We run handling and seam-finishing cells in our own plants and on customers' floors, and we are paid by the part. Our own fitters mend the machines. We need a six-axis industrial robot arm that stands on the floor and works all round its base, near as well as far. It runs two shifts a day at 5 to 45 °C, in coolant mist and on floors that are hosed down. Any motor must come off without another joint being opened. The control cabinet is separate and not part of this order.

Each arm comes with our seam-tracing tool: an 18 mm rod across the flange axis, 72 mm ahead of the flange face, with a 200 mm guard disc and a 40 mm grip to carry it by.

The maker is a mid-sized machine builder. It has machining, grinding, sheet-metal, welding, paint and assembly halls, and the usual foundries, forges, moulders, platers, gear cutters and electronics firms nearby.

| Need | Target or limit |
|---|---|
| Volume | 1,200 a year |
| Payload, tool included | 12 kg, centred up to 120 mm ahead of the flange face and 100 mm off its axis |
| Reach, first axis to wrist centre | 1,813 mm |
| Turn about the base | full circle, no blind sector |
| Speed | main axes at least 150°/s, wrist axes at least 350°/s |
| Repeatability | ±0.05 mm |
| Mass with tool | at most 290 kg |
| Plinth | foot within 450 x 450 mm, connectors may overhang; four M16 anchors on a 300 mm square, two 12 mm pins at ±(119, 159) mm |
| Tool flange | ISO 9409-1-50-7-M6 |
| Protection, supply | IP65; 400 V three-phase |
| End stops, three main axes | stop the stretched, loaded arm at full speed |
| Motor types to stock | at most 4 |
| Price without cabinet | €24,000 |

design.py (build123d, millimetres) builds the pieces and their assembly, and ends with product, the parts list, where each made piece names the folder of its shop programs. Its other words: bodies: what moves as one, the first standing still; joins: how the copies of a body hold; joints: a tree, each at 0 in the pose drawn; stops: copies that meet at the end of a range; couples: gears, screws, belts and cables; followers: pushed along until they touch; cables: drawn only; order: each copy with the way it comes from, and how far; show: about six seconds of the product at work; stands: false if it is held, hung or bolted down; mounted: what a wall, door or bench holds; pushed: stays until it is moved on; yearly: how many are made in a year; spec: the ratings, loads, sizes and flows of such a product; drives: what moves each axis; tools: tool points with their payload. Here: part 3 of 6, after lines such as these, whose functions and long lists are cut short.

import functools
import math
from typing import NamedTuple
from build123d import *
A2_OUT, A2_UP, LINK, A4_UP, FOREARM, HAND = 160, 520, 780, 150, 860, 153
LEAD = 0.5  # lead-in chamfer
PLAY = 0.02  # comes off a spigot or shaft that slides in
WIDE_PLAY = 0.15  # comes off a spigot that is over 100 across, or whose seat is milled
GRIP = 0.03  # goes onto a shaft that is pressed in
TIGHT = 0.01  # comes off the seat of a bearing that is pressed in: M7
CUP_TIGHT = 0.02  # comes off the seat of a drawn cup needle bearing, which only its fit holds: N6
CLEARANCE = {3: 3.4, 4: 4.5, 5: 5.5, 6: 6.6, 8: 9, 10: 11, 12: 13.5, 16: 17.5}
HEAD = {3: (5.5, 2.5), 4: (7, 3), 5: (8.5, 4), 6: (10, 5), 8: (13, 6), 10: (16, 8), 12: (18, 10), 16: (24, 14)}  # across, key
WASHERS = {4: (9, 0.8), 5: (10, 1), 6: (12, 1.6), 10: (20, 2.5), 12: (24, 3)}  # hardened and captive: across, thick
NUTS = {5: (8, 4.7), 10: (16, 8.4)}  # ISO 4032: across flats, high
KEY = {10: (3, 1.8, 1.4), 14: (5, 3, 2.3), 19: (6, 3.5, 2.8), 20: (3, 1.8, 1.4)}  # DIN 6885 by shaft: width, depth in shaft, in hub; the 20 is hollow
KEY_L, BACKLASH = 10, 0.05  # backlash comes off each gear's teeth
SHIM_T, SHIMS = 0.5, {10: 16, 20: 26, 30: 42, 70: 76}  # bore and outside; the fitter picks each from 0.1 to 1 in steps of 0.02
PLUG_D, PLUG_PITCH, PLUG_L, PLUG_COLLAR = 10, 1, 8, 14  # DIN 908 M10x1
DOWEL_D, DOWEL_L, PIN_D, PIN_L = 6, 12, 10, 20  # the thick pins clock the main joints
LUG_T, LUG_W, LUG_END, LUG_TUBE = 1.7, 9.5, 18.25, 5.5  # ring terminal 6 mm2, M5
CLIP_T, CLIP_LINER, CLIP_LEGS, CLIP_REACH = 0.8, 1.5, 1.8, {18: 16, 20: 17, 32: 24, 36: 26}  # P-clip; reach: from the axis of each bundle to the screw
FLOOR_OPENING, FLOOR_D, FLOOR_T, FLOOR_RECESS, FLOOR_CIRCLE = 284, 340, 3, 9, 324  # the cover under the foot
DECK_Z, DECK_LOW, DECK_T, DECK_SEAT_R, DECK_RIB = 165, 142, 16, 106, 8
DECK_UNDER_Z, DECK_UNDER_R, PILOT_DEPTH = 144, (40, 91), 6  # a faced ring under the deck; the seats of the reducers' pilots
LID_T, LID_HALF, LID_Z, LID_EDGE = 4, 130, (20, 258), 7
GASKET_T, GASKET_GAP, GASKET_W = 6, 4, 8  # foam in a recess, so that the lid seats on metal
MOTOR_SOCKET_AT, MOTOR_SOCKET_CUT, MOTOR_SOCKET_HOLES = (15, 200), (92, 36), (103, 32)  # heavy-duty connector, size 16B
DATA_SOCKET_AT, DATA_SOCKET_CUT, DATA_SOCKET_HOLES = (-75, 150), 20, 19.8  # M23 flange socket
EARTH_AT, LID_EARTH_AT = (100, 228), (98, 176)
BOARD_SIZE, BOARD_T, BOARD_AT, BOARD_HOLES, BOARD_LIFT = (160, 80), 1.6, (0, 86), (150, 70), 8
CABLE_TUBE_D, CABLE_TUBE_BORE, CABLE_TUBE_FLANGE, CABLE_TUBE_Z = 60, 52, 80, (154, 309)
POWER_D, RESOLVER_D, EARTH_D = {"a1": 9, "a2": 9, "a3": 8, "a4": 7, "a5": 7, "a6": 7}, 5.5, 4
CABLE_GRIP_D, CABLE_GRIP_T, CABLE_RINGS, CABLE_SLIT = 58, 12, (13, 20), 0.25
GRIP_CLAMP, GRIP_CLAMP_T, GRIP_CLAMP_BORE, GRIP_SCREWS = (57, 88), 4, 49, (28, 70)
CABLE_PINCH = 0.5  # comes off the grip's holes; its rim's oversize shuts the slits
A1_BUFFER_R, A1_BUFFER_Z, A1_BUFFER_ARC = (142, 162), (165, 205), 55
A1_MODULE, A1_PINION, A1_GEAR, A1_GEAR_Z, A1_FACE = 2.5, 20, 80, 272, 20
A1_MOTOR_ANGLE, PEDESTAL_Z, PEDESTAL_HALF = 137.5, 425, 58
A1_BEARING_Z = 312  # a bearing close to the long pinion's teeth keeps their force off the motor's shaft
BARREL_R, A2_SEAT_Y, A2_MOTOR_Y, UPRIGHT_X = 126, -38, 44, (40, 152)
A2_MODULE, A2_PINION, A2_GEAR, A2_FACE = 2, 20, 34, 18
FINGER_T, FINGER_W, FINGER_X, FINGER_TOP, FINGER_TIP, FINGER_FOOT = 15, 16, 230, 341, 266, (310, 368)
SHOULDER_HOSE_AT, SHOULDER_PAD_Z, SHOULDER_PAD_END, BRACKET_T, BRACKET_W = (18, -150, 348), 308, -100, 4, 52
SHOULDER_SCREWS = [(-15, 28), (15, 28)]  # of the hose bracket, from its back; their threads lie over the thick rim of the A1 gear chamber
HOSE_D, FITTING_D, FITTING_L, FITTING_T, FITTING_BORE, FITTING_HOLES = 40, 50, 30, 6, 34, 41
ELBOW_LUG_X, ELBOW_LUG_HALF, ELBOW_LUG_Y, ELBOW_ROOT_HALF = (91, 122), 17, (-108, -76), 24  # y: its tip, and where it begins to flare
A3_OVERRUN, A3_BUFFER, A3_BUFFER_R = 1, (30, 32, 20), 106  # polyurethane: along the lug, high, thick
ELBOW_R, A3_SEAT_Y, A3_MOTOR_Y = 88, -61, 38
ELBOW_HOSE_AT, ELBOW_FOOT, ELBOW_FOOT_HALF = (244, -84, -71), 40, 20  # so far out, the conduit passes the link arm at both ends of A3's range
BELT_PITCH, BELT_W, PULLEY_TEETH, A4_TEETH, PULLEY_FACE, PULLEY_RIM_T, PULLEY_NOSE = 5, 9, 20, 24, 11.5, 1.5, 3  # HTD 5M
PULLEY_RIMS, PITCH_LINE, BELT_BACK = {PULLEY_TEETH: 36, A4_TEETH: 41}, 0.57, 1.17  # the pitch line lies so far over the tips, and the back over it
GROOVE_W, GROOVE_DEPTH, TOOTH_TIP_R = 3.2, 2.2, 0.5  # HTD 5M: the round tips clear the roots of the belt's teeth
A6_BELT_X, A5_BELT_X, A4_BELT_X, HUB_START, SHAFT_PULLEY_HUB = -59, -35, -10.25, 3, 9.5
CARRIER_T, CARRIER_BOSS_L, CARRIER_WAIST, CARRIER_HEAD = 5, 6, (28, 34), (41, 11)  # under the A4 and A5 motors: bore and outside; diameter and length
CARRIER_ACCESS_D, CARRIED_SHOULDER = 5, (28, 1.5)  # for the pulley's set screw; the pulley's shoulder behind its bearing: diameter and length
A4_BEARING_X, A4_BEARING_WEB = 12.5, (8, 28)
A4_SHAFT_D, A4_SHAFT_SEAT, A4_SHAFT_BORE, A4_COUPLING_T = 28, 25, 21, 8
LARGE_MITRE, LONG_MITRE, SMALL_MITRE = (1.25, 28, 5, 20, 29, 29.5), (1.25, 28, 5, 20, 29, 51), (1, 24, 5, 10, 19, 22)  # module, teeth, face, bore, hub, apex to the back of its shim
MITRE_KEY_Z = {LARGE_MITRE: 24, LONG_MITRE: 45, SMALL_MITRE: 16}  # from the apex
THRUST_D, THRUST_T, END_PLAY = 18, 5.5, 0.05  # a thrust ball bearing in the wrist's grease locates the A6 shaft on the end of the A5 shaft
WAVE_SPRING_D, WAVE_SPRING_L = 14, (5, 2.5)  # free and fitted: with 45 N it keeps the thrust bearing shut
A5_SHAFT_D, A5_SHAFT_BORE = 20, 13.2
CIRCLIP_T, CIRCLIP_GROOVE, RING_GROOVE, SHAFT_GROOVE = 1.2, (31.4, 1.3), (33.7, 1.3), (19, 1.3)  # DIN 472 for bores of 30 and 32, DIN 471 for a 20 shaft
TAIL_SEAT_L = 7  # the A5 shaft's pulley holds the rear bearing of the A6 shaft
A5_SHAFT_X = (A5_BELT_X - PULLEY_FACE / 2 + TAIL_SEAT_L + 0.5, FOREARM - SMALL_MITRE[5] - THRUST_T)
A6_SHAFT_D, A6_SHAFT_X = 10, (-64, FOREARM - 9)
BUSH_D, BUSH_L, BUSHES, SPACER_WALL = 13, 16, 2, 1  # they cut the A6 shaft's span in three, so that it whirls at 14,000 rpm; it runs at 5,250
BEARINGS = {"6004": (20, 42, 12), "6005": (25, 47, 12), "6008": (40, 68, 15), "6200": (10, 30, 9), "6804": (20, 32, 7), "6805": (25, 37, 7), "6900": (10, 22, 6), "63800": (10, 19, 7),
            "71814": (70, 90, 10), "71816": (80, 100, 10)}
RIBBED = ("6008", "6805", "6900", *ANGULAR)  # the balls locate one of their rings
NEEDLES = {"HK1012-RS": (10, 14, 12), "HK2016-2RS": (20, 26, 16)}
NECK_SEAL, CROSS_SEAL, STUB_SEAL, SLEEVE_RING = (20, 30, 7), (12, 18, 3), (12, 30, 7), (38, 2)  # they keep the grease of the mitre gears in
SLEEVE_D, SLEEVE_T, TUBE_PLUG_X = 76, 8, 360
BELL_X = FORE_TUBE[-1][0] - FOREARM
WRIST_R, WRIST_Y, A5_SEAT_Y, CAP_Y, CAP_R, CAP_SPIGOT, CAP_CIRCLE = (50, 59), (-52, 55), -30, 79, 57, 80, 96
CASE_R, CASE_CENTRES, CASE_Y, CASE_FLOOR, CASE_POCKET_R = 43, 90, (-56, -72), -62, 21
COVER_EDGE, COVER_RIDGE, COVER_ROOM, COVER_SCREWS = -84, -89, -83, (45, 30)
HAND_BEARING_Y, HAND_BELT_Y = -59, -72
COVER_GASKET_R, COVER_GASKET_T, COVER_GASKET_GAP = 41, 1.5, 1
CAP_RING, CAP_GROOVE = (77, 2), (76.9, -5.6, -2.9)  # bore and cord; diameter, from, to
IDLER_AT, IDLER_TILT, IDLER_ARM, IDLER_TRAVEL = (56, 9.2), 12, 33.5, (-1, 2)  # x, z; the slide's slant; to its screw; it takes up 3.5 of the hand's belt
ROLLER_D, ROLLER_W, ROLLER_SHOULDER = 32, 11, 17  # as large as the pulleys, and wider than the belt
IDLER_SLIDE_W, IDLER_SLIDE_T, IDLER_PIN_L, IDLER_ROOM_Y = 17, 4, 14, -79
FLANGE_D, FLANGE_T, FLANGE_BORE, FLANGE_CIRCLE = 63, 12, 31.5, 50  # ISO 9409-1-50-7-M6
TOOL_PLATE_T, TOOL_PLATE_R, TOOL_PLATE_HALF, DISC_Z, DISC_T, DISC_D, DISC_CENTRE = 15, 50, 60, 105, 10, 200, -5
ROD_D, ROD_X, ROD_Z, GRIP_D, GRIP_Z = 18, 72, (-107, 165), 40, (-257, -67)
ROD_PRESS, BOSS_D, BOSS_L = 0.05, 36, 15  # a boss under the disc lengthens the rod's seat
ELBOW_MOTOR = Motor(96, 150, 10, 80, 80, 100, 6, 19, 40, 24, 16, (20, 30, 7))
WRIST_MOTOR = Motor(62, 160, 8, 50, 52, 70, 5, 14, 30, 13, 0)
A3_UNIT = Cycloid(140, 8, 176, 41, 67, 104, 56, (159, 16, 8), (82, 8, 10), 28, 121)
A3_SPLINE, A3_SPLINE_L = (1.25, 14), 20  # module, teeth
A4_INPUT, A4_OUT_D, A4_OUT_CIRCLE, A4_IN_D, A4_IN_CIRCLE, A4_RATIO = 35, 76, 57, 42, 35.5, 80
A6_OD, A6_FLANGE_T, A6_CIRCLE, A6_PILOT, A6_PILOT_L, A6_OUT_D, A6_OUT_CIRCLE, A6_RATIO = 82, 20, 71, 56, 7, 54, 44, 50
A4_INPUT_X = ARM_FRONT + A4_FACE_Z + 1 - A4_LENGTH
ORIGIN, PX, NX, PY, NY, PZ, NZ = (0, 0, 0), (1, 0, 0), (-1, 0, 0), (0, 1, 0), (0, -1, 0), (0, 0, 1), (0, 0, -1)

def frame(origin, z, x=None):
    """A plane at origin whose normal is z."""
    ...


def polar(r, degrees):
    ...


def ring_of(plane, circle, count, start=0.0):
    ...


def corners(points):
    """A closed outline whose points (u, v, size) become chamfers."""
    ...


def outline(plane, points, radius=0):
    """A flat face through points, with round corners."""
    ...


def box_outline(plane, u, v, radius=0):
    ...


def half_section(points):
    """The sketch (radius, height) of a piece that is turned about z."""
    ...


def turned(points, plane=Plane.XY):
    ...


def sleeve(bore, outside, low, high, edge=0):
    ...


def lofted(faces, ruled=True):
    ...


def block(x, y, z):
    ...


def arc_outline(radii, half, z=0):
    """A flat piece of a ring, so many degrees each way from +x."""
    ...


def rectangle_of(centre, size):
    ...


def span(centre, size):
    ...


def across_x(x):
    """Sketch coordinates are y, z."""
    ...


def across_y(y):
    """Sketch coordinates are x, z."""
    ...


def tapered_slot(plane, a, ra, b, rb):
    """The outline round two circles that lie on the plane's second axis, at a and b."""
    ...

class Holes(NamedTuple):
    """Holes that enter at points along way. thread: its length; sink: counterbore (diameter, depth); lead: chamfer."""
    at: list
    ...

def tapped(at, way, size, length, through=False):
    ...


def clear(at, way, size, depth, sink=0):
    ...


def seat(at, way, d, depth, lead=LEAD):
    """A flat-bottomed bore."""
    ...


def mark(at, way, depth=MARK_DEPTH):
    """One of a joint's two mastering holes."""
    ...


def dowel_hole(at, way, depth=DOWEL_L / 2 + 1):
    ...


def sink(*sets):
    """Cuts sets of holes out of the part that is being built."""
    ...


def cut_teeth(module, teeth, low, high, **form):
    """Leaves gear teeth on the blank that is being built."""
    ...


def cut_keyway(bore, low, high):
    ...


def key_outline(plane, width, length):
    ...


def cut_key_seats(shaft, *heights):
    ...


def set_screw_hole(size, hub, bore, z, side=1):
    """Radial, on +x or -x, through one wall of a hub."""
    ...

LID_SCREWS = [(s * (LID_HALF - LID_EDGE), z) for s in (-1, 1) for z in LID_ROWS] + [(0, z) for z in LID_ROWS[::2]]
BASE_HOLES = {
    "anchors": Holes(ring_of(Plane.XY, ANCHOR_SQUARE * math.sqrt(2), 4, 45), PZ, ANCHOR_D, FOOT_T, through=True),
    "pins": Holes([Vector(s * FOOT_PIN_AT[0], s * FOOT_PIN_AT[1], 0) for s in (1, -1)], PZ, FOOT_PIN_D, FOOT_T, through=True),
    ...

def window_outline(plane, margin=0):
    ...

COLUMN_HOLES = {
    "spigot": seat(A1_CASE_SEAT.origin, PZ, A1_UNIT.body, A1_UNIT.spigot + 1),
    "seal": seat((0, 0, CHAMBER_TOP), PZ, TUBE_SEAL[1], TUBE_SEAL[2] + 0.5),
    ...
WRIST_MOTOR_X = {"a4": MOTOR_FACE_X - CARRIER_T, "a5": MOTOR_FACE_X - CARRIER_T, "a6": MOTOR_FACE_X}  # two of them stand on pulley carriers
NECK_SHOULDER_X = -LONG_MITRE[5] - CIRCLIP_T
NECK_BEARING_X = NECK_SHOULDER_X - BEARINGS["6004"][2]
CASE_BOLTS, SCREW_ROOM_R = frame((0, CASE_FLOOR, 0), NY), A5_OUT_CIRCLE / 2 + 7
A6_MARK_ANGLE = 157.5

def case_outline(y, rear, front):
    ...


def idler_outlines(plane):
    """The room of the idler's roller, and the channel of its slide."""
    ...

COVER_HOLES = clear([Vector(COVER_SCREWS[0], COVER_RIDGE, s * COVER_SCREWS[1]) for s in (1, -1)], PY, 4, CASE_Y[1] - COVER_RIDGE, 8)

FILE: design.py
@functools.cache
def cover_body():
    roof = Solid.extrude(outline(across_x(-60), [(CASE_Y[1] + 5, -CASE_R - 2), (CASE_Y[1] + 5, CASE_R + 2), (COVER_EDGE, CASE_R + 2), (COVER_RIDGE, 0), (COVER_EDGE, -CASE_R - 2)]), (220, 0, 0))
    cover = (lofted([case_outline(CASE_Y[1], CASE_R, CASE_R), case_outline(COVER_RIDGE - 1, CASE_R - 2, CASE_R - 2)]) & roof).solid()
    return cover.fillet(4, [e for e in cover.edges() if e.bounding_box().max.Y < COVER_EDGE and e.bounding_box().max.Y > COVER_RIDGE + 0.1])


def make_belt_cover():
    with BuildPart() as cover:
        add(cover_body())
        extrude(case_outline(CASE_Y[1], CASE_POCKET_R, CASE_POCKET_R), CASE_Y[1] - COVER_ROOM, dir=NY, mode=Mode.SUBTRACT)
        extrude(case_outline(CASE_Y[1], COVER_GASKET_R, COVER_GASKET_R), COVER_GASKET_GAP, dir=NY, mode=Mode.SUBTRACT)
        extrude(idler_outlines(across_y(CASE_Y[1]))[0], CASE_Y[1] - IDLER_ROOM_Y, dir=NY, mode=Mode.SUBTRACT)
        sink(COVER_HOLES)
    return cover.part


def cover_gasket_face():
    """It lies flat: sketch coordinates are the hand's x and z."""
    with BuildSketch() as sketch:
        with Locations((CASE_CENTRES / 2, 0)):
            SlotCenterToCenter(CASE_CENTRES, 2 * COVER_GASKET_R - 0.4)
            SlotCenterToCenter(CASE_CENTRES, 2 * CASE_POCKET_R, mode=Mode.SUBTRACT)
        Circle(SCREW_ROOM_R, mode=Mode.SUBTRACT)
        add(idler_outlines(Plane.XY), mode=Mode.SUBTRACT)
        with Locations(*((p.X, p.Z) for p in COVER_HOLES.at)):
            Circle(COVER_HOLES.d / 2, mode=Mode.SUBTRACT)
    return sketch.face()


def make_cover_gasket():
    with BuildPart() as gasket:
        extrude(cover_gasket_face(), COVER_GASKET_T, dir=PZ)
    return gasket.part


# ---- Turned and milled pieces. Each profile runs (radius, height[, chamfer]) round half the section.

def cable_tube_profile():
    (low, high), flange = CABLE_TUBE_Z, (CABLE_TUBE_FLANGE + 2 * GRIP) / 2
    return [(CABLE_TUBE_BORE / 2, low, 2), (flange, low, LEAD), (flange, DECK_Z - PILOT_DEPTH, LEAD), (CABLE_TUBE_D / 2, DECK_Z - PILOT_DEPTH), (CABLE_TUBE_D / 2, high, 1.5), (CABLE_TUBE_BORE / 2, high, 1.5)]


def make_cable_tube():
    """Its flange is pressed into the deck, under the carrier of the A1 reducer"""
    with BuildPart() as tube:
        revolve(half_section(cable_tube_profile()), Axis.Z)
    return tube.part


def cable_place(number, resolver):
    """Where a motor's cable lies in the tube; the earth lead runs down the middle."""
    return polar(CABLE_RINGS[resolver], 60 * number + 30 * resolver)


CABLE_GRIP_HOLES = [((0, 0), EARTH_D - CABLE_PINCH), *((cable_place(k, resolver), (RESOLVER_D if resolver else d) - CABLE_PINCH) for k, d in enumerate(POWER_D.values()) for resolver in (0, 1))]


def cable_grip_face():
    with BuildSketch() as sketch:
        Circle(CABLE_GRIP_D / 2)
        for at, d in CABLE_GRIP_HOLES:
            with Locations(Location((*at, 0), math.degrees(math.atan2(at[1], at[0])))):
                Circle(d / 2, mode=Mode.SUBTRACT)
                Rectangle(CABLE_GRIP_D, CABLE_SLIT, align=(Align.MIN, Align.CENTER), mode=Mode.SUBTRACT)
    return sketch.face()


def make_cable_grip():
    """Slit, it goes round the finished harness. Its seat shuts the slits and its clamp squeezes it by a sixth: it seals the cable tube and holds the cables"""
    with BuildPart() as grip:
        extrude(cable_grip_face(), CABLE_GRIP_T, dir=PZ)
    return grip.part


def grip_clamp_face():
    screws = [Wire.make_circle(CLEARANCE[5] / 2, Plane((*p, 0))) for p in rectangle_of((0, 0), GRIP_SCREWS)]
    return Face(box_outline(Plane.XY, *span((0, 0), GRIP_CLAMP), 20).outer_wire(), [*screws, Wire.make_circle(GRIP_CLAMP_BORE / 2)])


def make_grip_clamp():
    with BuildPart() as clamp:
        extrude(grip_clamp_face(), GRIP_CLAMP_T, dir=PZ)
    return clamp.part


CENTRE_GEAR_BORE, CENTRE_GEAR_WEB, CENTRE_GEAR_CIRCLE = 76, 10, 100
CENTRE_GEAR_HOLES = clear(ring_of(Plane.XY.offset(CENTRE_GEAR_WEB), CENTRE_GEAR_CIRCLE, 6), NZ, 6, CENTRE_GEAR_WEB)


def centre_gear_profile():
    tip, rim = A1_MODULE * (A1_GEAR / 2 + 1), 86
    return [(CENTRE_GEAR_BORE / 2, 0, LEAD), (tip, 0), (tip, A1_FACE), (rim, A1_FACE, LEAD), (rim, CENTRE_GEAR_WEB), (CENTRE_GEAR_BORE / 2, CENTRE_GEAR_WEB, LEAD)]


def make_a1_centre_gear():
    with BuildPart() as gear:
        revolve(half_section(centre_gear_profile()), Axis.Z)
        cut_teeth(A1_MODULE, A1_GEAR, 0, A1_FACE)
        sink(CENTRE_GEAR_HOLES)
    return gear.part


class Pinion(NamedTuple):
    """A gear on a keyed hub, whose end is at height 0."""
    module: float
    teeth: int
    face: float
    length: float
    hub: float
    bore: int
    fitted: float  # length of the bore; beyond it the hub is relieved
    screw: int
    screw_z: float
    journal: float = 0  # where the seat of a 6008 bearing begins


RELIEF, JOURNAL_D, JOURNAL_L, JOURNAL_SHOULDER = 6, BEARINGS["6008"][0] + TIGHT, BEARINGS["6008"][2], 43.5
PINIONS = {
    "a1": Pinion(A1_MODULE, A1_PINION, A1_FACE + 4, PEDESTAL_Z - 4 - A1_GEAR_Z + 2, 38, 19, 36, 6, 16, PEDESTAL_Z - 4 - A1_BEARING_Z - BEARINGS["6008"][2]),
    "a2": Pinion(A2_MODULE, A2_PINION, A2_FACE + 4, 40, 34, 19, 40, 4, 10),
    "a2 gear": Pinion(A2_MODULE, A2_GEAR, A2_FACE, 32, 38, 19, 32, 6, 7),
}


def pinion_profile(p):
    tip, low, relief = p.module * (p.teeth / 2 + 1), p.length - p.face, (p.bore + RELIEF) / 2
    inside = [(relief, p.length), (relief, p.fitted), (p.bore / 2, p.fitted)] if p.fitted < p.length else [(p.bore / 2, p.length, LEAD)]
    start, end = p.journal, p.journal + JOURNAL_L
    hub = [(p.hub / 2, start), (JOURNAL_D / 2, start, LEAD), (JOURNAL_D / 2, end), (JOURNAL_SHOULDER / 2, end), (JOURNAL_SHOULDER / 2, low)] if p.journal else [(p.hub / 2, low)]
    return [(p.bore / 2, 0, LEAD), (p.hub / 2, 0, LEAD), *hub, (tip, low), (tip, p.length), *inside]


def make_pinion(p):
    with BuildPart() as pinion:
        revolve(half_section(pinion_profile(p)), Axis.Z)
        cut_teeth(p.module, p.teeth, p.length - p.face, p.length)
        cut_keyway(p.bore, 0, p.fitted)
        sink(set_screw_hole(p.screw, p.hub, p.bore, p.screw_z))
    return pinion.part


def make_a1_pinion():
    return make_pinion(PINIONS["a1"])


def make_a2_pinion():
    return make_pinion(PINIONS["a2"])


def make_a2_gear():
    return make_pinion(PINIONS["a2 gear"])


A3_PINION_L, A3_PINION_HUB, A3_PINION_BORE_L = A3_MOTOR_Y - 4 - A3_SEAT_Y + A3_SPLINE_L - A3_UNIT.spigot, 34, 44
A3_SHIFT, A3_NECK_D, A3_NECK = 0.3, 14.8, (A3_PINION_L - A3_SPLINE_L - 18, A3_PINION_L - A3_SPLINE_L - 1)  # the hob runs out in the neck
A3_PINION_SCREW = set_screw_hole(4, A3_PINION_HUB, ELBOW_MOTOR.shaft, 16)


def a3_pinion_profile():
    tip = A3_SPLINE[0] * (A3_SPLINE[1] / 2 + 1 + A3_SHIFT)
    return [(9.5, 0, LEAD), (A3_PINION_HUB / 2, 0, LEAD), (A3_PINION_HUB / 2, 52), (tip, 58), (tip, A3_PINION_L), (0, A3_PINION_L), (0, A3_PINION_BORE_L), (9.5, A3_PINION_BORE_L)]


def make_a3_pinion():
    """Keyed to the motor; its teeth plug into the reducer's input."""
    with BuildPart() as pinion:
        revolve(half_section(a3_pinion_profile()), Axis.Z)
        revolve(half_section(sleeve(A3_NECK_D, A3_PINION_HUB, *A3_NECK)), Axis.Z, mode=Mode.SUBTRACT)
        cut_teeth(*A3_SPLINE, A3_NECK[1], A3_PINION_L, shift=A3_SHIFT)
        cut_keyway(19, 0, A3_PINION_BORE_L - 7)
        sink(A3_PINION_SCREW)
    return pinion.part


FLAT_DEPTH, FLAT_L = 0.5, 8  # under set screws


def cut_flat(d, z):
    add(block((d / 2 - FLAT_DEPTH, d), (-d, d), (z - FLAT_L / 2, z + FLAT_L / 2)), mode=Mode.SUBTRACT)


PULLEY_LOW = -PULLEY_FACE / 2 - PULLEY_RIM_T
PULLEY_KEY, A4_PULLEY_SCREW = SHAFT_PULLEY_HUB - PULLEY_LOW - KEY_L / 2 - 0.25, 6  # from the middle of a shaft's belt to its key; from the hub's end to its set screw
A4_SHAFT_X = (A4_BELT_X - PULLEY_FACE / 2 + NEEDLES["HK2016-2RS"][2] + 0.5, A4_INPUT_X)
A4_FLATS = (A4_BEARING_X - A4_PULLEY_SCREW, A4_INPUT_X - A4_COUPLING_T / 2)


def a4_shaft_profile():
    (low, high), rear, front, r = A4_SHAFT_X, (A4_SHAFT_SEAT + TIGHT) / 2, (A4_SHAFT_SEAT + GRIP) / 2, A4_SHAFT_D / 2
    shoulder = A4_BEARING_X + BEARINGS["6005"][2]
    return [(A4_SHAFT_BORE / 2, low), (rear, low, LEAD), (rear, shoulder), (r, shoulder), (r, high - A4_COUPLING_T), (front, high - A4_COUPLING_T), (front, high, LEAD), (A4_SHAFT_BORE / 2, high)]


def make_a4_shaft():
    with BuildPart() as shaft:
        revolve(half_section(a4_shaft_profile()), Axis.Z)
        for z in A4_FLATS:
            cut_flat(A4_SHAFT_SEAT, z)
    return shaft.part


A4_COUPLING_D = 48
A4_COUPLING_HOLES = clear(ring_of(Plane.XY, A4_IN_CIRCLE, 6, 30), PZ, 3, A4_COUPLING_T)
A4_COUPLING_SCREW = set_screw_hole(4, A4_COUPLING_D, A4_SHAFT_SEAT, A4_COUPLING_T / 2)


def a4_coupling_profile():
    return [(A4_SHAFT_SEAT / 2, 0, LEAD), (A4_COUPLING_D / 2, 0, LEAD), (A4_COUPLING_D / 2, A4_COUPLING_T + 4, LEAD), ((A4_IN_D + PLAY) / 2, A4_COUPLING_T + 4, LEAD), ((A4_IN_D + PLAY) / 2, A4_COUPLING_T), (A4_SHAFT_SEAT / 2, A4_COUPLING_T)]


def make_a4_coupling():
    with BuildPart() as coupling:
        revolve(half_section(a4_coupling_profile()), Axis.Z)
        sink(A4_COUPLING_HOLES, A4_COUPLING_SCREW)
    return coupling.part


NEEDLE_SEAT_D, NEEDLE_SEAT_L, END_LEAD = NEEDLES["HK1012-RS"][1] - CUP_TIGHT, NEEDLES["HK1012-RS"][2], 0.45
A5_KEYS, A6_KEYS = (A5_BELT_X + PULLEY_KEY, FOREARM - MITRE_KEY_Z[LONG_MITRE]), (A6_BELT_X + PULLEY_KEY, FOREARM - MITRE_KEY_Z[SMALL_MITRE])
A5_CIRCLIPS = (FOREARM + NECK_BEARING_X - SHIM_T - CIRCLIP_T, FOREARM + NECK_SHOULDER_X)  # where they begin; a shim between them and the 6004 bearing presses each on its groove's outer flank
A5_GROOVES = (A5_CIRCLIPS[0], A5_CIRCLIPS[1] + CIRCLIP_T - SHAFT_GROOVE[1])
SPACER_L = round((A5_SHAFT_X[1] - A5_SHAFT_X[0] - NEEDLE_SEAT_L - BUSHES * BUSH_L) / (BUSHES + 1))


def make_a5_shaft():
    """Ground hollow shafting. Its front end holds a sealed needle bearing for the A6 shaft, and is ground square for the thrust bearing."""
    with BuildPart() as shaft:
        revolve(half_section(sleeve(A5_SHAFT_BORE, A5_SHAFT_D, *A5_SHAFT_X, END_LEAD)), Axis.Z)
        sink(seat((0, 0, A5_SHAFT_X[1]), NZ, NEEDLE_SEAT_D, NEEDLE_SEAT_L, 0))
        for z in A5_GROOVES:
            revolve(half_section(sleeve(SHAFT_GROOVE[0], A5_SHAFT_D + 1, z, z + SHAFT_GROOVE[1])), Axis.Z, mode=Mode.SUBTRACT)
        cut_key_seats(A5_SHAFT_D, *A5_KEYS)
    return shaft.part


def make_a6_shaft():
    with BuildPart() as shaft:
        revolve(half_section(sleeve(0, A6_SHAFT_D, *A6_SHAFT_X, END_LEAD)), Axis.Z)
        cut_key_seats(A6_SHAFT_D, *A6_KEYS)
    return shaft.part


def make_bush_spacer():
    """Drawn tube; it sets each bush at its place in the A5 shaft."""
    with BuildPart() as spacer:
        revolve(half_section(sleeve(BUSH_D - 2 * SPACER_WALL, BUSH_D, 0, SPACER_L)), Axis.Z)
    return spacer.part


def pitch_radius(teeth):
    return BELT_PITCH * teeth / (2 * math.pi)

class Pulley(NamedTuple):
    """HTD 5M, centred on height 0, with its rim below. A mate that faces the other way, or a washer, guides the belt's other edge."""
    bore: float
    hub: float
    below: float  # hub beyond the rim
    screw: float  # from the hub's end to its set screw
    nose: float = 0  # a cone that finds the belt
    teeth: int = PULLEY_TEETH
    relief: tuple = ()  # a wider bore from above: diameter, depth
    carried: bool = False  # it runs in a 6805 bearing just behind its rim, so that its motor's shaft takes little but torque


CARRIED_HUB, CARRIED_JOURNAL = BEARINGS["6805"][0] - 0.5, BEARINGS["6805"][0] + TIGHT
CARRIED_BEARING_Z = PULLEY_LOW - CARRIED_SHOULDER[1] - BEARINGS["6805"][2]
PULLEYS = {
    "a6 motor": Pulley(14, 27, A6_BELT_X + PULLEY_LOW - WRIST_MOTOR_X["a6"] - HUB_START, 4, PULLEY_NOSE),
    "a5 motor": Pulley(14, CARRIED_HUB, A5_BELT_X + PULLEY_LOW - WRIST_MOTOR_X["a5"] - HUB_START, 12, PULLEY_NOSE, PULLEY_TEETH, (14 + RELIEF, 26), True),
    "a4 motor": Pulley(14, CARRIED_HUB, A4_BELT_X + PULLEY_LOW - WRIST_MOTOR_X["a4"] - HUB_START, 12, PULLEY_NOSE, A4_TEETH, (14 + RELIEF, 51), True),
    "a6 shaft": Pulley(A6_SHAFT_D, 22, SHAFT_PULLEY_HUB, 4.5),
    "a5 shaft": Pulley(A5_SHAFT_D - PLAY, 31, SHAFT_PULLEY_HUB, 4.5, relief=(BEARINGS["6900"][1] - 1.5 * TIGHT, TAIL_SEAT_L)),
    "a4 shaft": Pulley(A4_SHAFT_SEAT - PLAY, 32, A4_BEARING_X - A4_BELT_X + PULLEY_LOW, A4_PULLEY_SCREW, 0, A4_TEETH, (NEEDLES["HK2016-2RS"][1] - CUP_TIGHT, NEEDLES["HK2016-2RS"][2] + 0.3)),
    "hand": Pulley(10, 15, HAND_BEARING_Y - HAND_BELT_Y + PULLEY_LOW, 0),
}


def pulley_profile(p):
    face, rim, bore, hub, r = PULLEY_FACE / 2, PULLEY_RIMS[p.teeth] / 2, p.bore / 2, p.hub / 2, pitch_radius(p.teeth) - PITCH_LINE
    top, journal, shoulder, step = face + p.nose, CARRIED_JOURNAL / 2, CARRIED_SHOULDER[0] / 2, PULLEY_LOW - CARRIED_SHOULDER[1]
    inside = [(p.relief[0] / 2, top, *(() if p.carried else (0.3,))), (p.relief[0] / 2, top - p.relief[1]), (bore, top - p.relief[1])] if p.relief else [(bore, top, 0.3)]
    neck = [(hub, CARRIED_BEARING_Z - 1), (journal, CARRIED_BEARING_Z), (journal, step), (shoulder, step), (shoulder, PULLEY_LOW)] if p.carried else [(hub, PULLEY_LOW)]
    return [(bore, PULLEY_LOW - p.below, 0.3), (hub, PULLEY_LOW - p.below, 0.3), *neck, (rim, PULLEY_LOW, 0.3), (rim, -face, 0.3), (r, -face), (r, top, p.nose) if p.nose else (r, top), *inside]


def pulley_screw(p):
    """On the key; in the slim hub of a carried pulley, across from it."""
    return set_screw_hole(4, p.hub, p.bore, PULLEY_LOW - p.below + p.screw, -1 if p.carried else 1)


def pulley_teeth(teeth):
    """Round grooves, the first on +x, between rounded tips."""
    tip = pitch_radius(teeth) - PITCH_LINE
    with BuildSketch() as sketch:
        Circle(tip)
        with PolarLocations(tip - GROOVE_DEPTH + GROOVE_W / 2, teeth):
            Circle(GROOVE_W / 2, mode=Mode.SUBTRACT)
        fillet(sketch.vertices(), TOOTH_TIP_R)
    return sketch.face()


def make_pulley(p):
    teeth = pulley_teeth(p.teeth)
    with BuildPart() as pulley:
        revolve(half_section(pulley_profile(p)), Axis.Z)
        with BuildSketch(Plane.XY.offset(-PULLEY_FACE / 2)):
            Circle(pitch_radius(p.teeth))
            add(teeth, mode=Mode.SUBTRACT)
        extrude(amount=PULLEY_FACE + p.nose, mode=Mode.SUBTRACT)
        if round(p.bore) in KEY:
            cut_keyway(round(p.bore), PULLEY_LOW - p.below, PULLEY_FACE / 2 + p.nose)
        if p.screw:
            sink(pulley_screw(p))
    return pulley.part


CARRIER_L = {axis: x + PULLEY_LOW - CARRIED_SHOULDER[1] - WRIST_MOTOR_X[axis] for axis, x in (("a4", A4_BELT_X), ("a5", A5_BELT_X))}
CARRIER_BLANK_D = 85
CARRIER_HOLES = {
    "screws": clear(ring_of(Plane.XY, WRIST_MOTOR.circle, 4, 45), PZ, WRIST_MOTOR.screw, CARRIER_T),
    "access": Holes([Vector(-CARRIER_WAIST[1] / 2, 0, HUB_START + PULLEYS["a4 motor"].screw)], PX, CARRIER_ACCESS_D, 5, through=True),
}


def carrier_profile(length):
    """From the motor's face."""
    (_, bearing, width), bore, head, pilot, boss = BEARINGS["6805"], CARRIER_WAIST[0] / 2, CARRIER_HEAD[0] / 2, WRIST_MOTOR.pilot / 2, CARRIER_T + CARRIER_BOSS_L
    return [(pilot, 0, 0.3), (CARRIER_BLANK_D / 2, 0), (CARRIER_BLANK_D / 2, CARRIER_T), (pilot - WIDE_PLAY / 2, CARRIER_T), (pilot - WIDE_PLAY / 2, boss, LEAD), (head, boss), (head, length, LEAD),
            (bearing / 2, length, LEAD), (bearing / 2, length - width - 1), (bore, length - width - 1), (bore, 3.2), (pilot, 3.2)]


def carrier_waist(length):
    return CARRIER_T + CARRIER_BOSS_L, length - CARRIER_HEAD[1]


def motor_flange(m):
    return outline(Plane.XY, corners([(u * m.side / 2, v * m.side / 2, 0.04 * m.side) for u, v in ((1, -1), (1, 1), (-1, 1), (-1, -1))]))


def make_carrier(length):
    """Piloted on its motor, it slides with it, and takes the belt's pull to the motor plate. Both faces of its flange stay bare, so that the motor earths it"""
    with BuildPart() as carrier:
        revolve(half_section(carrier_profile(length)), Axis.Z)
        revolve(half_section(sleeve(CARRIER_WAIST[1], CARRIER_HEAD[0] + 1, *carrier_waist(length))), Axis.Z, mode=Mode.SUBTRACT)
        extrude(motor_flange(WRIST_MOTOR), length, dir=PZ, mode=Mode.INTERSECT)
        sink(*CARRIER_HOLES.values())
    return carrier.part


def make_a4_pulley_carrier():
    return make_carrier(CARRIER_L["a4"])


def make_a5_pulley_carrier():
    return make_carrier(CARRIER_L["a5"])


def make_a4_motor_pulley():
    return make_pulley(PULLEYS["a4 motor"])


def make_a4_shaft_pulley():
    """Pressed on its shaft, it holds the needle bearing of the A5 shaft."""
    return make_pulley(PULLEYS["a4 shaft"])


def make_a6_motor_pulley():
    return make_pulley(PULLEYS["a6 motor"])


def make_a5_motor_pulley():
    return make_pulley(PULLEYS["a5 motor"])


def make_a6_shaft_pulley():
    return make_pulley(PULLEYS["a6 shaft"])


def make_a5_shaft_pulley():
    """Warmed to slide over its key, it shrinks onto its shaft, and holds the rear bearing of the A6 shaft."""
    return make_pulley(PULLEYS["a5 shaft"])


def make_hand_pulley():
    return make_pulley(PULLEYS["hand"])


def pulley_washer_face():
    return Face(Wire.make_circle(PULLEY_RIMS[PULLEY_TEETH] / 2), [Wire.make_circle(CLEARANCE[END_THREAD] / 2)])


def make_pulley_washer():
    with BuildPart() as washer:
        extrude(pulley_washer_face(), PULLEY_RIM_T, dir=PZ)
    return washer.part


IDLER_HOLE = Holes([Vector(0, 0, IDLER_SLIDE_T)], NZ, BEARINGS["63800"][0] - GRIP, IDLER_SLIDE_T, through=True, reamed=True)


def idler_face():
    """The idler's pin stands at the origin."""
    (tight, slack), screw, half = IDLER_TRAVEL, CLEARANCE[4] / 2, IDLER_SLIDE_W / 2
    slot = tapered_slot(Plane.XY, -IDLER_ARM - slack, screw, -IDLER_ARM - tight, screw)
    return Face(tapered_slot(Plane.XY, -IDLER_ARM - tight, half, 0, half).outer_wire(), [slot.outer_wire()])


def make_idler_slide():
    """Drawn down until its roller tensions the belt, and clamped by its screw"""
    with BuildPart() as slide:
        extrude(idler_face(), IDLER_SLIDE_T, dir=PZ)
        sink(IDLER_HOLE)
    return slide.part


def roller_profile():
    """About the middle of the belt."""
    half, bore, floor = ROLLER_W / 2, (BEARINGS["63800"][1] - TIGHT) / 2, -BEARINGS["63800"][2] / 2
    return [(ROLLER_SHOULDER / 2, -half, 0.3), (ROLLER_D / 2, -half, 0.3), (ROLLER_D / 2, half, 0.3), (bore, half, LEAD), (bore, floor), (ROLLER_SHOULDER / 2, floor)]


def make_idler_roller():
    with BuildPart() as roller:
        revolve(half_section(roller_profile()), Axis.Z)
    return roller.part


SLEEVE_NOSE, SLEEVE_RECESS, SLEEVE_BORE = NECK_BEARING_X - SHIM_T - BELL_X, (35, 3), 26
SLEEVE_GROOVE = (SLEEVE_RING[0] + 0.8, SLEEVE_NOSE - 8.7, SLEEVE_NOSE - 6)  # diameter, from, to


def sleeve_profile():
    nose, flange, r, wide = SLEEVE_NOSE, (SLEEVE_D - WIDE_PLAY) / 2, (BEARINGS["6004"][1] - WIDE_PLAY) / 2, SLEEVE_RECESS[0] / 2
    seal, floor = nose - SLEEVE_RECESS[1], nose - SLEEVE_RECESS[1] - NECK_SEAL[2]
    return [(wide, -SLEEVE_T / 2, LEAD), (flange, -SLEEVE_T / 2, LEAD), (flange, SLEEVE_T / 2, LEAD), (r, SLEEVE_T / 2), (r, nose, LEAD), (wide, nose, LEAD), (wide, seal), (NECK_SEAL[1] / 2, seal, LEAD), (NECK_SEAL[1] / 2, floor),
            (SLEEVE_BORE / 2, floor), (SLEEVE_BORE / 2, floor - 3), (wide, floor - 8)]


def make_centring_sleeve():
    """Centres the wrist on the tube, clamps the bearing of the A5 mitre gear in its seat through a shim, and carries the seals behind it"""
    with BuildPart() as part:
        revolve(half_section(sleeve_profile()), Axis.Z)
        revolve(half_section(sleeve(SLEEVE_GROOVE[0], SLEEVE_D, *SLEEVE_GROOVE[1:])), Axis.Z, mode=Mode.SUBTRACT)
    return part.part


# The cross shaft and the stub shaft run along -y: height is the distance from the hand's middle plane.
END_THREAD, HAND_JOURNAL = 4, 10 + TIGHT
CROSS_Z = (-SMALL_MITRE[5] - BEARINGS["6200"][2], -HAND_BELT_Y + PULLEY_FACE / 2 - 0.3)
STUB_Z = (9, CROSS_Z[1])
CROSS_WAIST = (-7.5, -HAND_BEARING_Y - BEARINGS["6900"][2])
STUB_WAIST = (SMALL_MITRE[5] + BEARINGS["6200"][2], -HAND_BEARING_Y - BEARINGS["6200"][2])
CROSS_KEYS, STUB_KEYS = ((s * MITRE_KEY_Z[SMALL_MITRE], -HAND_BELT_Y - 2) for s in (-1, 1))


def hand_shaft_profile(ends, waist):
    r, wide = HAND_JOURNAL / 2, CROSS_SEAL[0] / 2
    return [(0, ends[0]), (r, ends[0], LEAD), (r, waist[0]), (wide, waist[0], 0.3), (wide, waist[1], 0.3), (r, waist[1]), (r, ends[1], LEAD), (0, ends[1])]


def hand_shaft_thread(ends):
    return tapped([Vector(0, 0, ends[1])], NZ, END_THREAD, 8)


def make_hand_shaft(ends, waist, keys):
    with BuildPart() as shaft:
        revolve(half_section(hand_shaft_profile(ends, waist)), Axis.Z)
        cut_key_seats(10, *keys)
        sink(hand_shaft_thread(ends))
    return shaft.part


def make_cross_shaft():
    return make_hand_shaft(CROSS_Z, CROSS_WAIST, CROSS_KEYS)


def make_stub_shaft():
    return make_hand_shaft(STUB_Z, STUB_WAIST, STUB_KEYS)


CAP_H = CAP_Y - WRIST_Y[1]
CAP_HOLES = clear(ring_of(Plane.XY.offset(CAP_H), CAP_CIRCLE, 6), NZ, 4, CAP_H, CAP_H - 8)
CAP_JACKS = Holes(ring_of(Plane.XY.offset(CAP_H), CAP_CIRCLE, 2, 30), NZ, 4, CAP_H, CAP_H, True, CAP_HOLES.sink)  # two of its screws push it off


def cap_profile():
    (_, bearing, width), nose, spigot = BEARINGS["6200"], SMALL_MITRE[5] - WRIST_Y[1], (CAP_SPIGOT - PLAY) / 2
    return [(0, nose + width + 2), (12, nose + width + 2), (12, nose + width), (bearing / 2, nose + width), (bearing / 2, nose, LEAD), (19, nose, LEAD), (19, -8), (spigot, -8, LEAD), (spigot, 0), (CAP_R, 0, LEAD),
            (CAP_R, CAP_H, 2.5), (36, CAP_H, 1), (32, 3), (0, 3)]


def make_wrist_cap():
    with BuildPart() as cap:
        revolve(half_section(cap_profile()), Axis.Z)
        revolve(half_section(sleeve(CAP_GROOVE[0], CAP_SPIGOT, *CAP_GROOVE[1:])), Axis.Z, mode=Mode.SUBTRACT)
        sink(CAP_HOLES, CAP_JACKS)
    return cap.part


FLANGE_TOP = Plane.XY.offset(FLANGE_T)
FLANGE_HOLES = {
    "threads": tapped(ring_of(FLANGE_TOP, FLANGE_CIRCLE, 8)[1:], NZ, 6, FLANGE_T, True),
    "pin": Holes(ring_of(FLANGE_TOP, FLANGE_CIRCLE, 1), NZ, DOWEL_D, FLANGE_T, through=True, lead=0.3, flat=True),
    "screws": clear(ring_of(FLANGE_TOP, A6_OUT_CIRCLE, 8, 22.5), NZ, 4, FLANGE_T, 5),
}

FLANGE_MARK = mark((*polar(FLANGE_D / 2, A6_MARK_ANGLE), 3.5), (*polar(-1, A6_MARK_ANGLE), 0))


def flange_profile():
    pilot, rim = (20 - PLAY) / 2, (FLANGE_D - PLAY) / 2
    return [(0, -3), (pilot, -3, LEAD), (pilot, 0), (rim, 0, LEAD), (rim, FLANGE_T, LEAD), (FLANGE_BORE / 2, FLANGE_T, LEAD), (FLANGE_BORE / 2, FLANGE_T - 6), (0, FLANGE_T - 6)]


def make_tool_flange():
    """ISO 9409-1-50-7-M6."""
    with BuildPart() as flange:
        revolve(half_section(flange_profile()), Axis.Z)
        sink(*FLANGE_HOLES.values(), FLANGE_MARK)
    return flange.part


# The tool's plate: z runs out of the flange, x toward the disc.
TOOL_TOP = Plane.XY.offset(TOOL_PLATE_T)
TOOL_HOLES = {"screws": clear(ring_of(TOOL_TOP, FLANGE_CIRCLE, 4, 45), NZ, 6, TOOL_PLATE_T, 7), "pin": dowel_hole((FLANGE_CIRCLE / 2, 0, 0), PZ, DOWEL_L / 2)._replace(d=DOWEL_D - GRIP)}
DISC_HOLE = Holes([Vector(ROD_X - DISC_CENTRE, 0, DISC_T)], NZ, ROD_D, DISC_T, through=True, lead=LEAD, flat=True)


def tool_plate_outline():
    flare = math.degrees(math.atan2(TOOL_PLATE_HALF, DISC_Z) + math.acos(TOOL_PLATE_R / math.hypot(TOOL_PLATE_HALF, DISC_Z)))
    path = [polar(TOOL_PLATE_R, -flare), (DISC_Z, -TOOL_PLATE_HALF), (DISC_Z, TOOL_PLATE_HALF), polar(TOOL_PLATE_R, flare)]
    return Face(Wire([*(Edge.make_line(p, q) for p, q in zip(path, path[1:])), Edge.make_three_point_arc(path[-1], (-TOOL_PLATE_R, 0), path[0])]))


def make_tool_plate():
    with BuildPart() as plate:
        extrude(tool_plate_outline(), TOOL_PLATE_T, dir=PZ)
        revolve(half_section([(0, -4), ((FLANGE_BORE - PLAY) / 2, -4, LEAD), ((FLANGE_BORE - PLAY) / 2, 0), (0, 0)]), Axis.Z)
        sink(*TOOL_HOLES.values())
    return plate.part


def make_tool_disc():
    with BuildPart() as disc:
        extrude(Face(Wire.make_circle(DISC_D / 2)), DISC_T)
        sink(DISC_HOLE)
    return disc.part


BOSS_HOLE = Holes([Vector(ORIGIN)], PZ, ROD_D, BOSS_L, through=True, lead=LEAD, flat=True)


def make_tool_boss():
    with BuildPart() as boss:
        extrude(Face(Wire.make_circle(BOSS_D / 2)), BOSS_L)
        sink(BOSS_HOLE)
    return boss.part


def rod_profile():
    r = (ROD_D + ROD_PRESS) / 2
    return [(0, ROD_Z[0]), (r, ROD_Z[0], 1), (r, ROD_Z[1], 1), (0, ROD_Z[1])]


def make_tool_rod():
    with BuildPart() as rod:
        revolve(half_section(rod_profile()), Axis.Z)
    return rod.part


def grip_profile():
    return [(0, GRIP_Z[0]), (GRIP_D / 2, GRIP_Z[0], 2), (GRIP_D / 2, GRIP_Z[1], 1), (ROD_D / 2, GRIP_Z[1], LEAD), (ROD_D / 2, ROD_Z[0]), (0, ROD_Z[0])]


def make_tool_grip():
    with BuildPart() as grip:
        revolve(half_section(grip_profile()), Axis.Z)
    return grip.part


# ---- Plate and sheet

FINGER_FOOT_T = 10
FINGER_HOLES = clear([p + Vector(FINGER_FOOT_T, 0, 0) for p in COLUMN_HOLES["finger"].at], NX, 6, FINGER_FOOT_T)


def finger_outline():
    x, foot, under = UPRIGHT_X[1], UPRIGHT_X[1] + FINGER_FOOT_T, FINGER_TOP - FINGER_W
    return outline(across_y(-FINGER_T / 2), [(x, FINGER_FOOT[0]), (foot, FINGER_FOOT[0]), (foot, under), (FINGER_X - FINGER_W, under), (FINGER_X - FINGER_W, FINGER_TIP), (FINGER_X, FINGER_TIP),
                                            (FINGER_X, FINGER_TOP), (foot, FINGER_TOP), (foot, FINGER_FOOT[1]), (x, FINGER_FOOT[1])], 2)


def make_stop_finger():
    """Turns with the column, and trips the switches that a cell may set beside the base to narrow A1; the end stop itself is the dog."""
    with BuildPart() as finger:
        extrude(finger_outline(), FINGER_T, dir=PY)
        sink(FINGER_HOLES)
    return finger.part


class Bracket(NamedTuple):
    """An angle of sheet: its foot lies on z = 0 and runs along +y, its back on y = 0."""
    foot: float
    half: float
    hose: tuple  # x, z
    screws: list


FITTING_SQUARE = rectangle_of((0, 0), (FITTING_HOLES,) * 2)
BRACKETS = {
    "shoulder": Bracket(48, BRACKET_W / 2, (0, SHOULDER_HOSE_AT[2] - SHOULDER_PAD_Z), SHOULDER_SCREWS),
    "elbow": Bracket(ELBOW_FOOT, ELBOW_FOOT_HALF, (-ELBOW_HOSE_AT[2] - A4_UP, ELBOW_HOSE_AT[0] - ELBOW_LUG_X[1]), [(s * 11, ELBOW_FOOT - 12) for s in (-1, 1)]),
}
BRACKET_TAPS = {name: tapped([Vector(b.hose[0] + u, 0, b.hose[1] + v) for u, v in FITTING_SQUARE], PY, 4, BRACKET_T, True) for name, b in BRACKETS.items()}


def bracket_back(b):
    """The corners (x, z) of its back, from one side of the bend round to the other."""
    (left, right), (low, high), knee = *span(b.hose, (BRACKET_W,) * 2), 3 * BRACKET_T
    return [(b.half, knee), (right, high), (left, high), (left, low), (-b.half, knee)] if b.hose[0] else [(right, high), (left, high)]


def make_bracket(name):
    b, t = BRACKETS[name], BRACKET_T
    top = b.hose[1] + BRACKET_W / 2
    with BuildPart() as bracket:
        with BuildSketch(Plane.YZ):
            with BuildLine():
                FilletPolyline((b.foot, t / 2), (t / 2, t / 2), (t / 2, top), radius=1.5 * t)
                offset(amount=t / 2, kind=Kind.INTERSECTION, side=Side.BOTH)
            make_face()
            Polygon((0, 0), (b.foot, 0), (b.foot, top), (0, top), align=None, mode=Mode.INTERSECT)
        extrude(amount=abs(b.hose[0]) + BRACKET_W, both=True)
        extrude(outline(across_y(0), [(-b.half, 0), (b.half, 0), *bracket_back(b)]), b.foot, dir=PY, mode=Mode.INTERSECT)
        sink(clear([Vector(*p, 0) for p in b.screws], PZ, 6, t), Holes([Vector(b.hose[0], 0, b.hose[1])], PY, FITTING_BORE + 2, t, through=True), BRACKET_TAPS[name])
    return bracket.part


def make_shoulder_bracket():
    return make_bracket("shoulder")


def make_elbow_bracket():
    return make_bracket("elbow")


# Lid and gasket lie flat: sketch coordinates are the base's y and z.
LID_TAPS = {
    "motor socket": tapped([Vector(p) for p in rectangle_of(MOTOR_SOCKET_AT, MOTOR_SOCKET_HOLES)], PZ, 4, LID_T, True),
    "data socket": tapped([Vector(p) for p in rectangle_of(DATA_SOCKET_AT, (DATA_SOCKET_HOLES,) * 2)], PZ, 3, LID_T, True),
    "board": tapped([Vector(p) for p in rectangle_of(BOARD_AT, BOARD_HOLES)], PZ, 3, LID_T, True),
    "earth": tapped([Vector(EARTH_AT), Vector(LID_EARTH_AT)], PZ, 5, LID_T, True),
}


def lid_face():
    screws = [Wire.make_circle(CLEARANCE[5] / 2, Plane((*p, 0))) for p in LID_SCREWS]
    sockets = [box_outline(Plane.XY, *span(MOTOR_SOCKET_AT, MOTOR_SOCKET_CUT), 3).outer_wire(), Wire.make_circle(DATA_SOCKET_CUT / 2, Plane((*DATA_SOCKET_AT, 0)))]
    return Face(box_outline(Plane.XY, (-LID_HALF, LID_HALF), LID_Z, 8).outer_wire(), screws + sockets)


def make_connector_lid():
    with BuildPart() as lid:
        extrude(lid_face(), LID_T, dir=PZ)
        sink(*LID_TAPS.values())
    return lid.part


def make_lid_gasket():
    with BuildPart() as gasket:
        extrude(window_outline(Plane.XY, GASKET_W), GASKET_T, dir=PZ)
        extrude(window_outline(Plane.XY), GASKET_T, dir=PZ, mode=Mode.SUBTRACT)
    return gasket.part


def floor_face():
    return Face(Wire.make_circle(FLOOR_D / 2), [Wire.make_circle(CLEARANCE[5] / 2, Plane((p.X, p.Y, 0))) for p in BASE_HOLES["floor"].at])


def make_floor_cover():
    """Shuts the cable room and the board in from below"""
    with BuildPart() as cover:
        extrude(floor_face(), FLOOR_T, dir=PZ)
    return cover.part


def make_resolver_board():
    """Excites and reads the six resolvers, and keeps the mastering data"""
    with BuildPart() as board:
        with BuildSketch():
            Rectangle(*BOARD_SIZE)
            with Locations(*rectangle_of((0, 0), BOARD_HOLES)):
                Circle(1.6, mode=Mode.SUBTRACT)
        extrude(amount=BOARD_T)
    return board.part


# ---- Bought parts

def spun(points):
    with BuildPart() as part:
        revolve(half_section(points), Axis.Z)
    return part.part


def hexagon(z, flats):
    return outline(Plane.XY.offset(z), [polar(flats / math.sqrt(3), 60 * k) for k in range(6)])


@functools.cache
def make_screw(d, length):
    head, key = HEAD[d]
    with BuildPart() as screw:
        revolve(half_section([(0, -length), (d / 2, -length, 0.06 * d), (d / 2, 0), (head / 2, 0), (head / 2, d, 0.09 * d), (0, d)]), Axis.Z)
        extrude(hexagon(d, key), 0.55 * d, dir=NZ, mode=Mode.SUBTRACT)
    return screw.part


@functools.cache
def make_set_screw(d, length):
    with BuildPart() as screw:
        revolve(half_section([(0, -length), (d / 2, -length, 0.12 * d), (d / 2, 0), (0, 0)]), Axis.Z)
        extrude(hexagon(0, d / 2), 0.4 * length, dir=NZ, mode=Mode.SUBTRACT)
    return screw.part


@functools.cache
def make_washer_screw(d, length):
    """A cap screw with a captive washer, whose underside is at the origin."""
    across, thick = WASHERS[d]
    with BuildPart() as screw:
        add(make_screw(d, length).moved(Pos(0, 0, thick)))
        revolve(half_section(sleeve(0, across, 0, thick)), Axis.Z)
    return screw.part


@functools.cache
def make_nut(d):
    flats, high = NUTS[d]
    corner, edge = 0.578 * flats, 0.045 * flats
    with BuildPart() as nut:
        extrude(hexagon(0, flats), high, dir=PZ)
        revolve(half_section([(d / 2, 0), (flats / 2, 0), (corner, edge), (corner, high - edge), (flats / 2, high), (d / 2, high)]), Axis.Z, mode=Mode.INTERSECT)
    return nut.part


def make_earth_lug():
    """Its tube points along +x."""
    with BuildPart() as lug:
        extrude(tapered_slot(frame(ORIGIN, PZ, NY), 0, LUG_W / 2, LUG_END - 7, LUG_TUBE / 2 + 0.2), LUG_T, dir=PZ)
        add(turned(sleeve(3.8, LUG_TUBE, LUG_END - 8, LUG_END), frame((0, 0, LUG_TUBE / 2 + 0.1), PX)))
        sink(Holes([Vector(ORIGIN)], PZ, 5.3, LUG_T, through=True))
    return lug.part


def clip_eye(bundle):
    """The bundle runs along the plane's normal."""
    return frame((-CLIP_REACH[bundle], 0, bundle / 2 + CLIP_LINER + CLIP_T), PY)


def make_cable_clip(bundle):
    """Band and rubber lining as one, with the screw at the origin."""
    eye, lined = clip_eye(bundle), bundle + 2 * CLIP_LINER
    with BuildPart() as clip:
        extrude(box_outline(Plane.XY, (eye.origin.X - 1, 6), (-6, 6)), CLIP_LEGS, dir=PZ)
        add([turned(sleeve(lined, lined + 2 * CLIP_T - 0.1, -6, 6), eye), turned(sleeve(bundle, lined, -7.2, 7.2), eye)])
        sink(Holes([Vector(ORIGIN)], PZ, 5.3, CLIP_LEGS, through=True))
    return clip.part


def make_button_screw():
    with BuildPart() as screw:
        revolve(half_section([(0, -8), (2, -8, 0.45), (2, 0), (3.8, 0), (3.8, 0.35), (3.4, 0.95), (1.55, 2.2), (0, 2.2)]), Axis.Z)
        extrude(hexagon(2.2, 2.5), 1.3, dir=NZ, mode=Mode.SUBTRACT)
    return screw.part


def make_plug():
    with BuildPart() as plug:
        revolve(half_section([(0, -PLUG_L), (PLUG_D / 2, -PLUG_L, 0.7), (PLUG_D / 2, 0), (PLUG_COLLAR / 2, 0), (PLUG_COLLAR / 2, 3, 0.5), (0, 3)]), Axis.Z)
        extrude(hexagon(3, 5), 5, dir=NZ, mode=Mode.SUBTRACT)
    return plug.part


def make_drain_plug():
    with BuildPart() as plug:
        revolve(half_section([(0, -PLUG_L), (PLUG_D / 2, -PLUG_L, 0.7), (PLUG_D / 2, 0), (0, 0)]), Axis.Z)
        extrude(hexagon(0, 5), 4, dir=NZ, mode=Mode.SUBTRACT)
    return plug.part


def make_standoff():
    """Hexagon spacer M3, male below and female above."""
    with BuildPart() as standoff:
        extrude(hexagon(0, 5.5), BOARD_LIFT, dir=PZ)
        revolve(half_section(sleeve(0, 3, -LID_T, 0)), Axis.Z)
        sink(seat((0, 0, BOARD_LIFT), NZ, 3, 6, 0))
    return standoff.part


def make_earth_stud():
    with BuildPart() as stud:
        revolve(half_section([(0, -LID_T - 8), (2.5, -LID_T - 8, 0.4), (2.5, 0), (4, 0), (4, 34, 1), (0, 34)]), Axis.Z)
        extrude(hexagon(0, 13), 6, dir=PZ)
    return stud.part


def make_key():
    with BuildPart() as key:
        extrude(key_outline(Plane.XY, KEY[10][0] - PLAY, KEY_L - PLAY), KEY[10][0], dir=PZ)
    return key.part


def make_circlip(groove):
    r = groove[0] / 2
    with BuildPart() as clip:
        with BuildSketch():
            Circle(r - 0.01)
            with Locations((0.5, 0)):
                Circle(r - 2.5, mode=Mode.SUBTRACT)
            with Locations((r, 0)):
                Rectangle(9, 5.5, mode=Mode.SUBTRACT)
        extrude(amount=CIRCLIP_T)
    return clip.part


def make_shaft_circlip():
    with BuildPart() as clip:
        with BuildSketch():
            with Locations((0.5, 0)):
                Circle(11.6)
            Circle(SHAFT_GROOVE[0] / 2 + 0.01, mode=Mode.SUBTRACT)
            with Locations((-10, 0)):
                Rectangle(6, 3, mode=Mode.SUBTRACT)
        extrude(amount=CIRCLIP_T)
    return clip.part


def make_o_ring(bore, cord):
    with BuildPart() as ring:
        Torus((bore + cord) / 2, cord / 2)
    return ring.part


def make_stud_buffer(size):
    across, high, thread, length = size
    return spun([(0, -length), (thread / 2, -length, 0.5), (thread / 2, 0), (across / 2, 0), (across / 2, high, across / 12), (0, high)])


def make_a1_buffer():
    """A length of flat bar, bent to the wall. It gives 70 mm and takes the stretched, loaded arm's 870 J with about 35 kN; it is replaced after a run-in"""
    with BuildPart() as buffer:
        extrude(arc_outline(A1_BUFFER_R, A1_BUFFER_ARC / 2), A1_BUFFER_Z[1] - A1_BUFFER_Z[0], dir=PZ)
    return buffer.part


def make_a3_buffer():
    """It gives 9.5 mm and takes the loaded forearm's 145 J with about 42 kN"""
    with BuildPart() as buffer:
        extrude(box_outline(Plane.XY, *span((0, 0), A3_BUFFER[:2])), A3_BUFFER[2], dir=PZ)
    return buffer.part


def make_shim(bore):
    return spun(sleeve(bore + 0.1, SHIMS[bore] - 0.1, 0, SHIM_T))


def make_wave_spring():
    return spun(sleeve(A6_SHAFT_D + 0.5, WAVE_SPRING_D, 0, WAVE_SPRING_L[1]))


def make_shaft_bush():
    return spun(sleeve(A6_SHAFT_D + 0.08, BUSH_D, 0, BUSH_L, 0.3))


@functools.cache
def make_rings(name):
    """Inner and outer ring of a ball bearing."""
    bore, outside, width = BEARINGS[name]
    split, (low, high) = bore / 2 + 0.16 * (outside - bore), (width / 3, 2 * width / 3)
    rib = lambda r, play: [(r, low - play), (r + 2, low - play), (r + 2, high + play), (r, high + play)] if name in RIBBED else []
    inner = [(bore / 2, 0, 0.3), (split, 0), *rib(split, 0), (split, width), (bore / 2, width, 0.3)]
    return spun(inner), spun([*sleeve(2 * split + 0.6, outside, 0, width, 0.3), *rib(split + 0.3, END_PLAY)[::-1]])


@functools.cache
def make_needle_bearing(name):
    bore, outside, width = NEEDLES[name]
    return spun(sleeve(bore + 0.04, outside, 0, width, 0.3))


def mitre_screw(size):
    """Across from the key, it holds the gear against its shoulder."""
    return set_screw_hole(4, size[4], size[3], size[5] - SHIM_T - 4.5, -1)


@functools.cache
def make_mitre_gear(size):
    """A mitre gear with its apex at the origin; a shim at its back sets the backlash. The keyway of a 20 bore ends short of the teeth"""
    module, teeth, face, bore, hub, _ = size
    cone, root2, back = module * teeth / math.sqrt(2), math.sqrt(2), size[5] - SHIM_T
    point = lambda distance, height: ((distance + height * distance / cone) / root2, (distance - height * distance / cone) / root2)
    virtual = cone  # radius of the equivalent spur gear
    base = virtual * math.cos(math.radians(20))
    involute = lambda r: math.tan(a := math.acos(min(base / r, 1))) - a
    half = lambda h: math.degrees(((math.pi * module / 2 - 0.8 * BACKLASH) / (2 * virtual) + involute(virtual) - involute(virtual + h)) * root2)
    heights = [module * k for k in (-1.45, -0.7, 0, 0.5, 0.95)]

    def section(distance):
        spots = [(*point(distance, h), s * half(h)) for s, run in ((-1, heights), (1, heights[::-1])) for h in run]
        middle = Vector(distance / root2, 0, distance / root2)
        rays = [Vector(*polar(r, a), z) for r, z, a in spots]
        return Face(Wire.make_polygon([v * (distance ** 2 / v.dot(middle)) for v in rays]))

    toe, heel = point(cone - face, -1.25 * module), point(cone, -1.25 * module)
    shoulder = heel[1] + 0.8
    with BuildPart() as gear:
        revolve(half_section([(bore / 2, toe[1]), toe, heel, (heel[0] - 0.8, shoulder), (hub / 2, shoulder), (hub / 2, back, 1.5), (bore / 2, back)]), Axis.Z)
        tooth = lofted([section(cone - face), section(cone)])
        add([tooth.rotate(Axis.Z, 360 * k / teeth) for k in range(teeth)])
        cut_keyway(bore, 0 if size == SMALL_MITRE else MITRE_KEY_Z[size] - KEY_L / 2 - 0.5, back)
        if size != LARGE_MITRE:  # that one is pressed on
            sink(mitre_screw(size))
    return gear.part


def belt_runs(centres, teeth, idler):
    """Clockwise from the first pulley, each wheel with the run that leaves it: centre, pitch radius, heading as the belt comes and as it goes, length of arc and of run.
    An idler bears on the belt's back, and its radius is negative."""
    r = pitch_radius(teeth)
    wheels = [(Vector(ORIGIN), r), *([(Vector(idler), -ROLLER_D / 2 - BELT_BACK)] if idler else []), (Vector(centres, 0), r)]
    runs = [(b - a, ra - rb) for (a, ra), (b, rb) in zip(wheels, wheels[1:] + wheels[:1])]
    headings = [math.atan2(gap.Y, gap.X) - math.asin(step / gap.length) for gap, step in runs]
    return [(c, r, comes, goes, abs(r) * (math.copysign(1, r) * (comes - goes) % math.tau), math.sqrt(gap.length ** 2 - step ** 2))
            for (c, r), comes, goes, (gap, step) in zip(wheels, headings[-1:] + headings[:-1], headings, runs)]


def belt_length(*layout):
    return sum(arc + run for *_, arc, run in belt_runs(*layout))
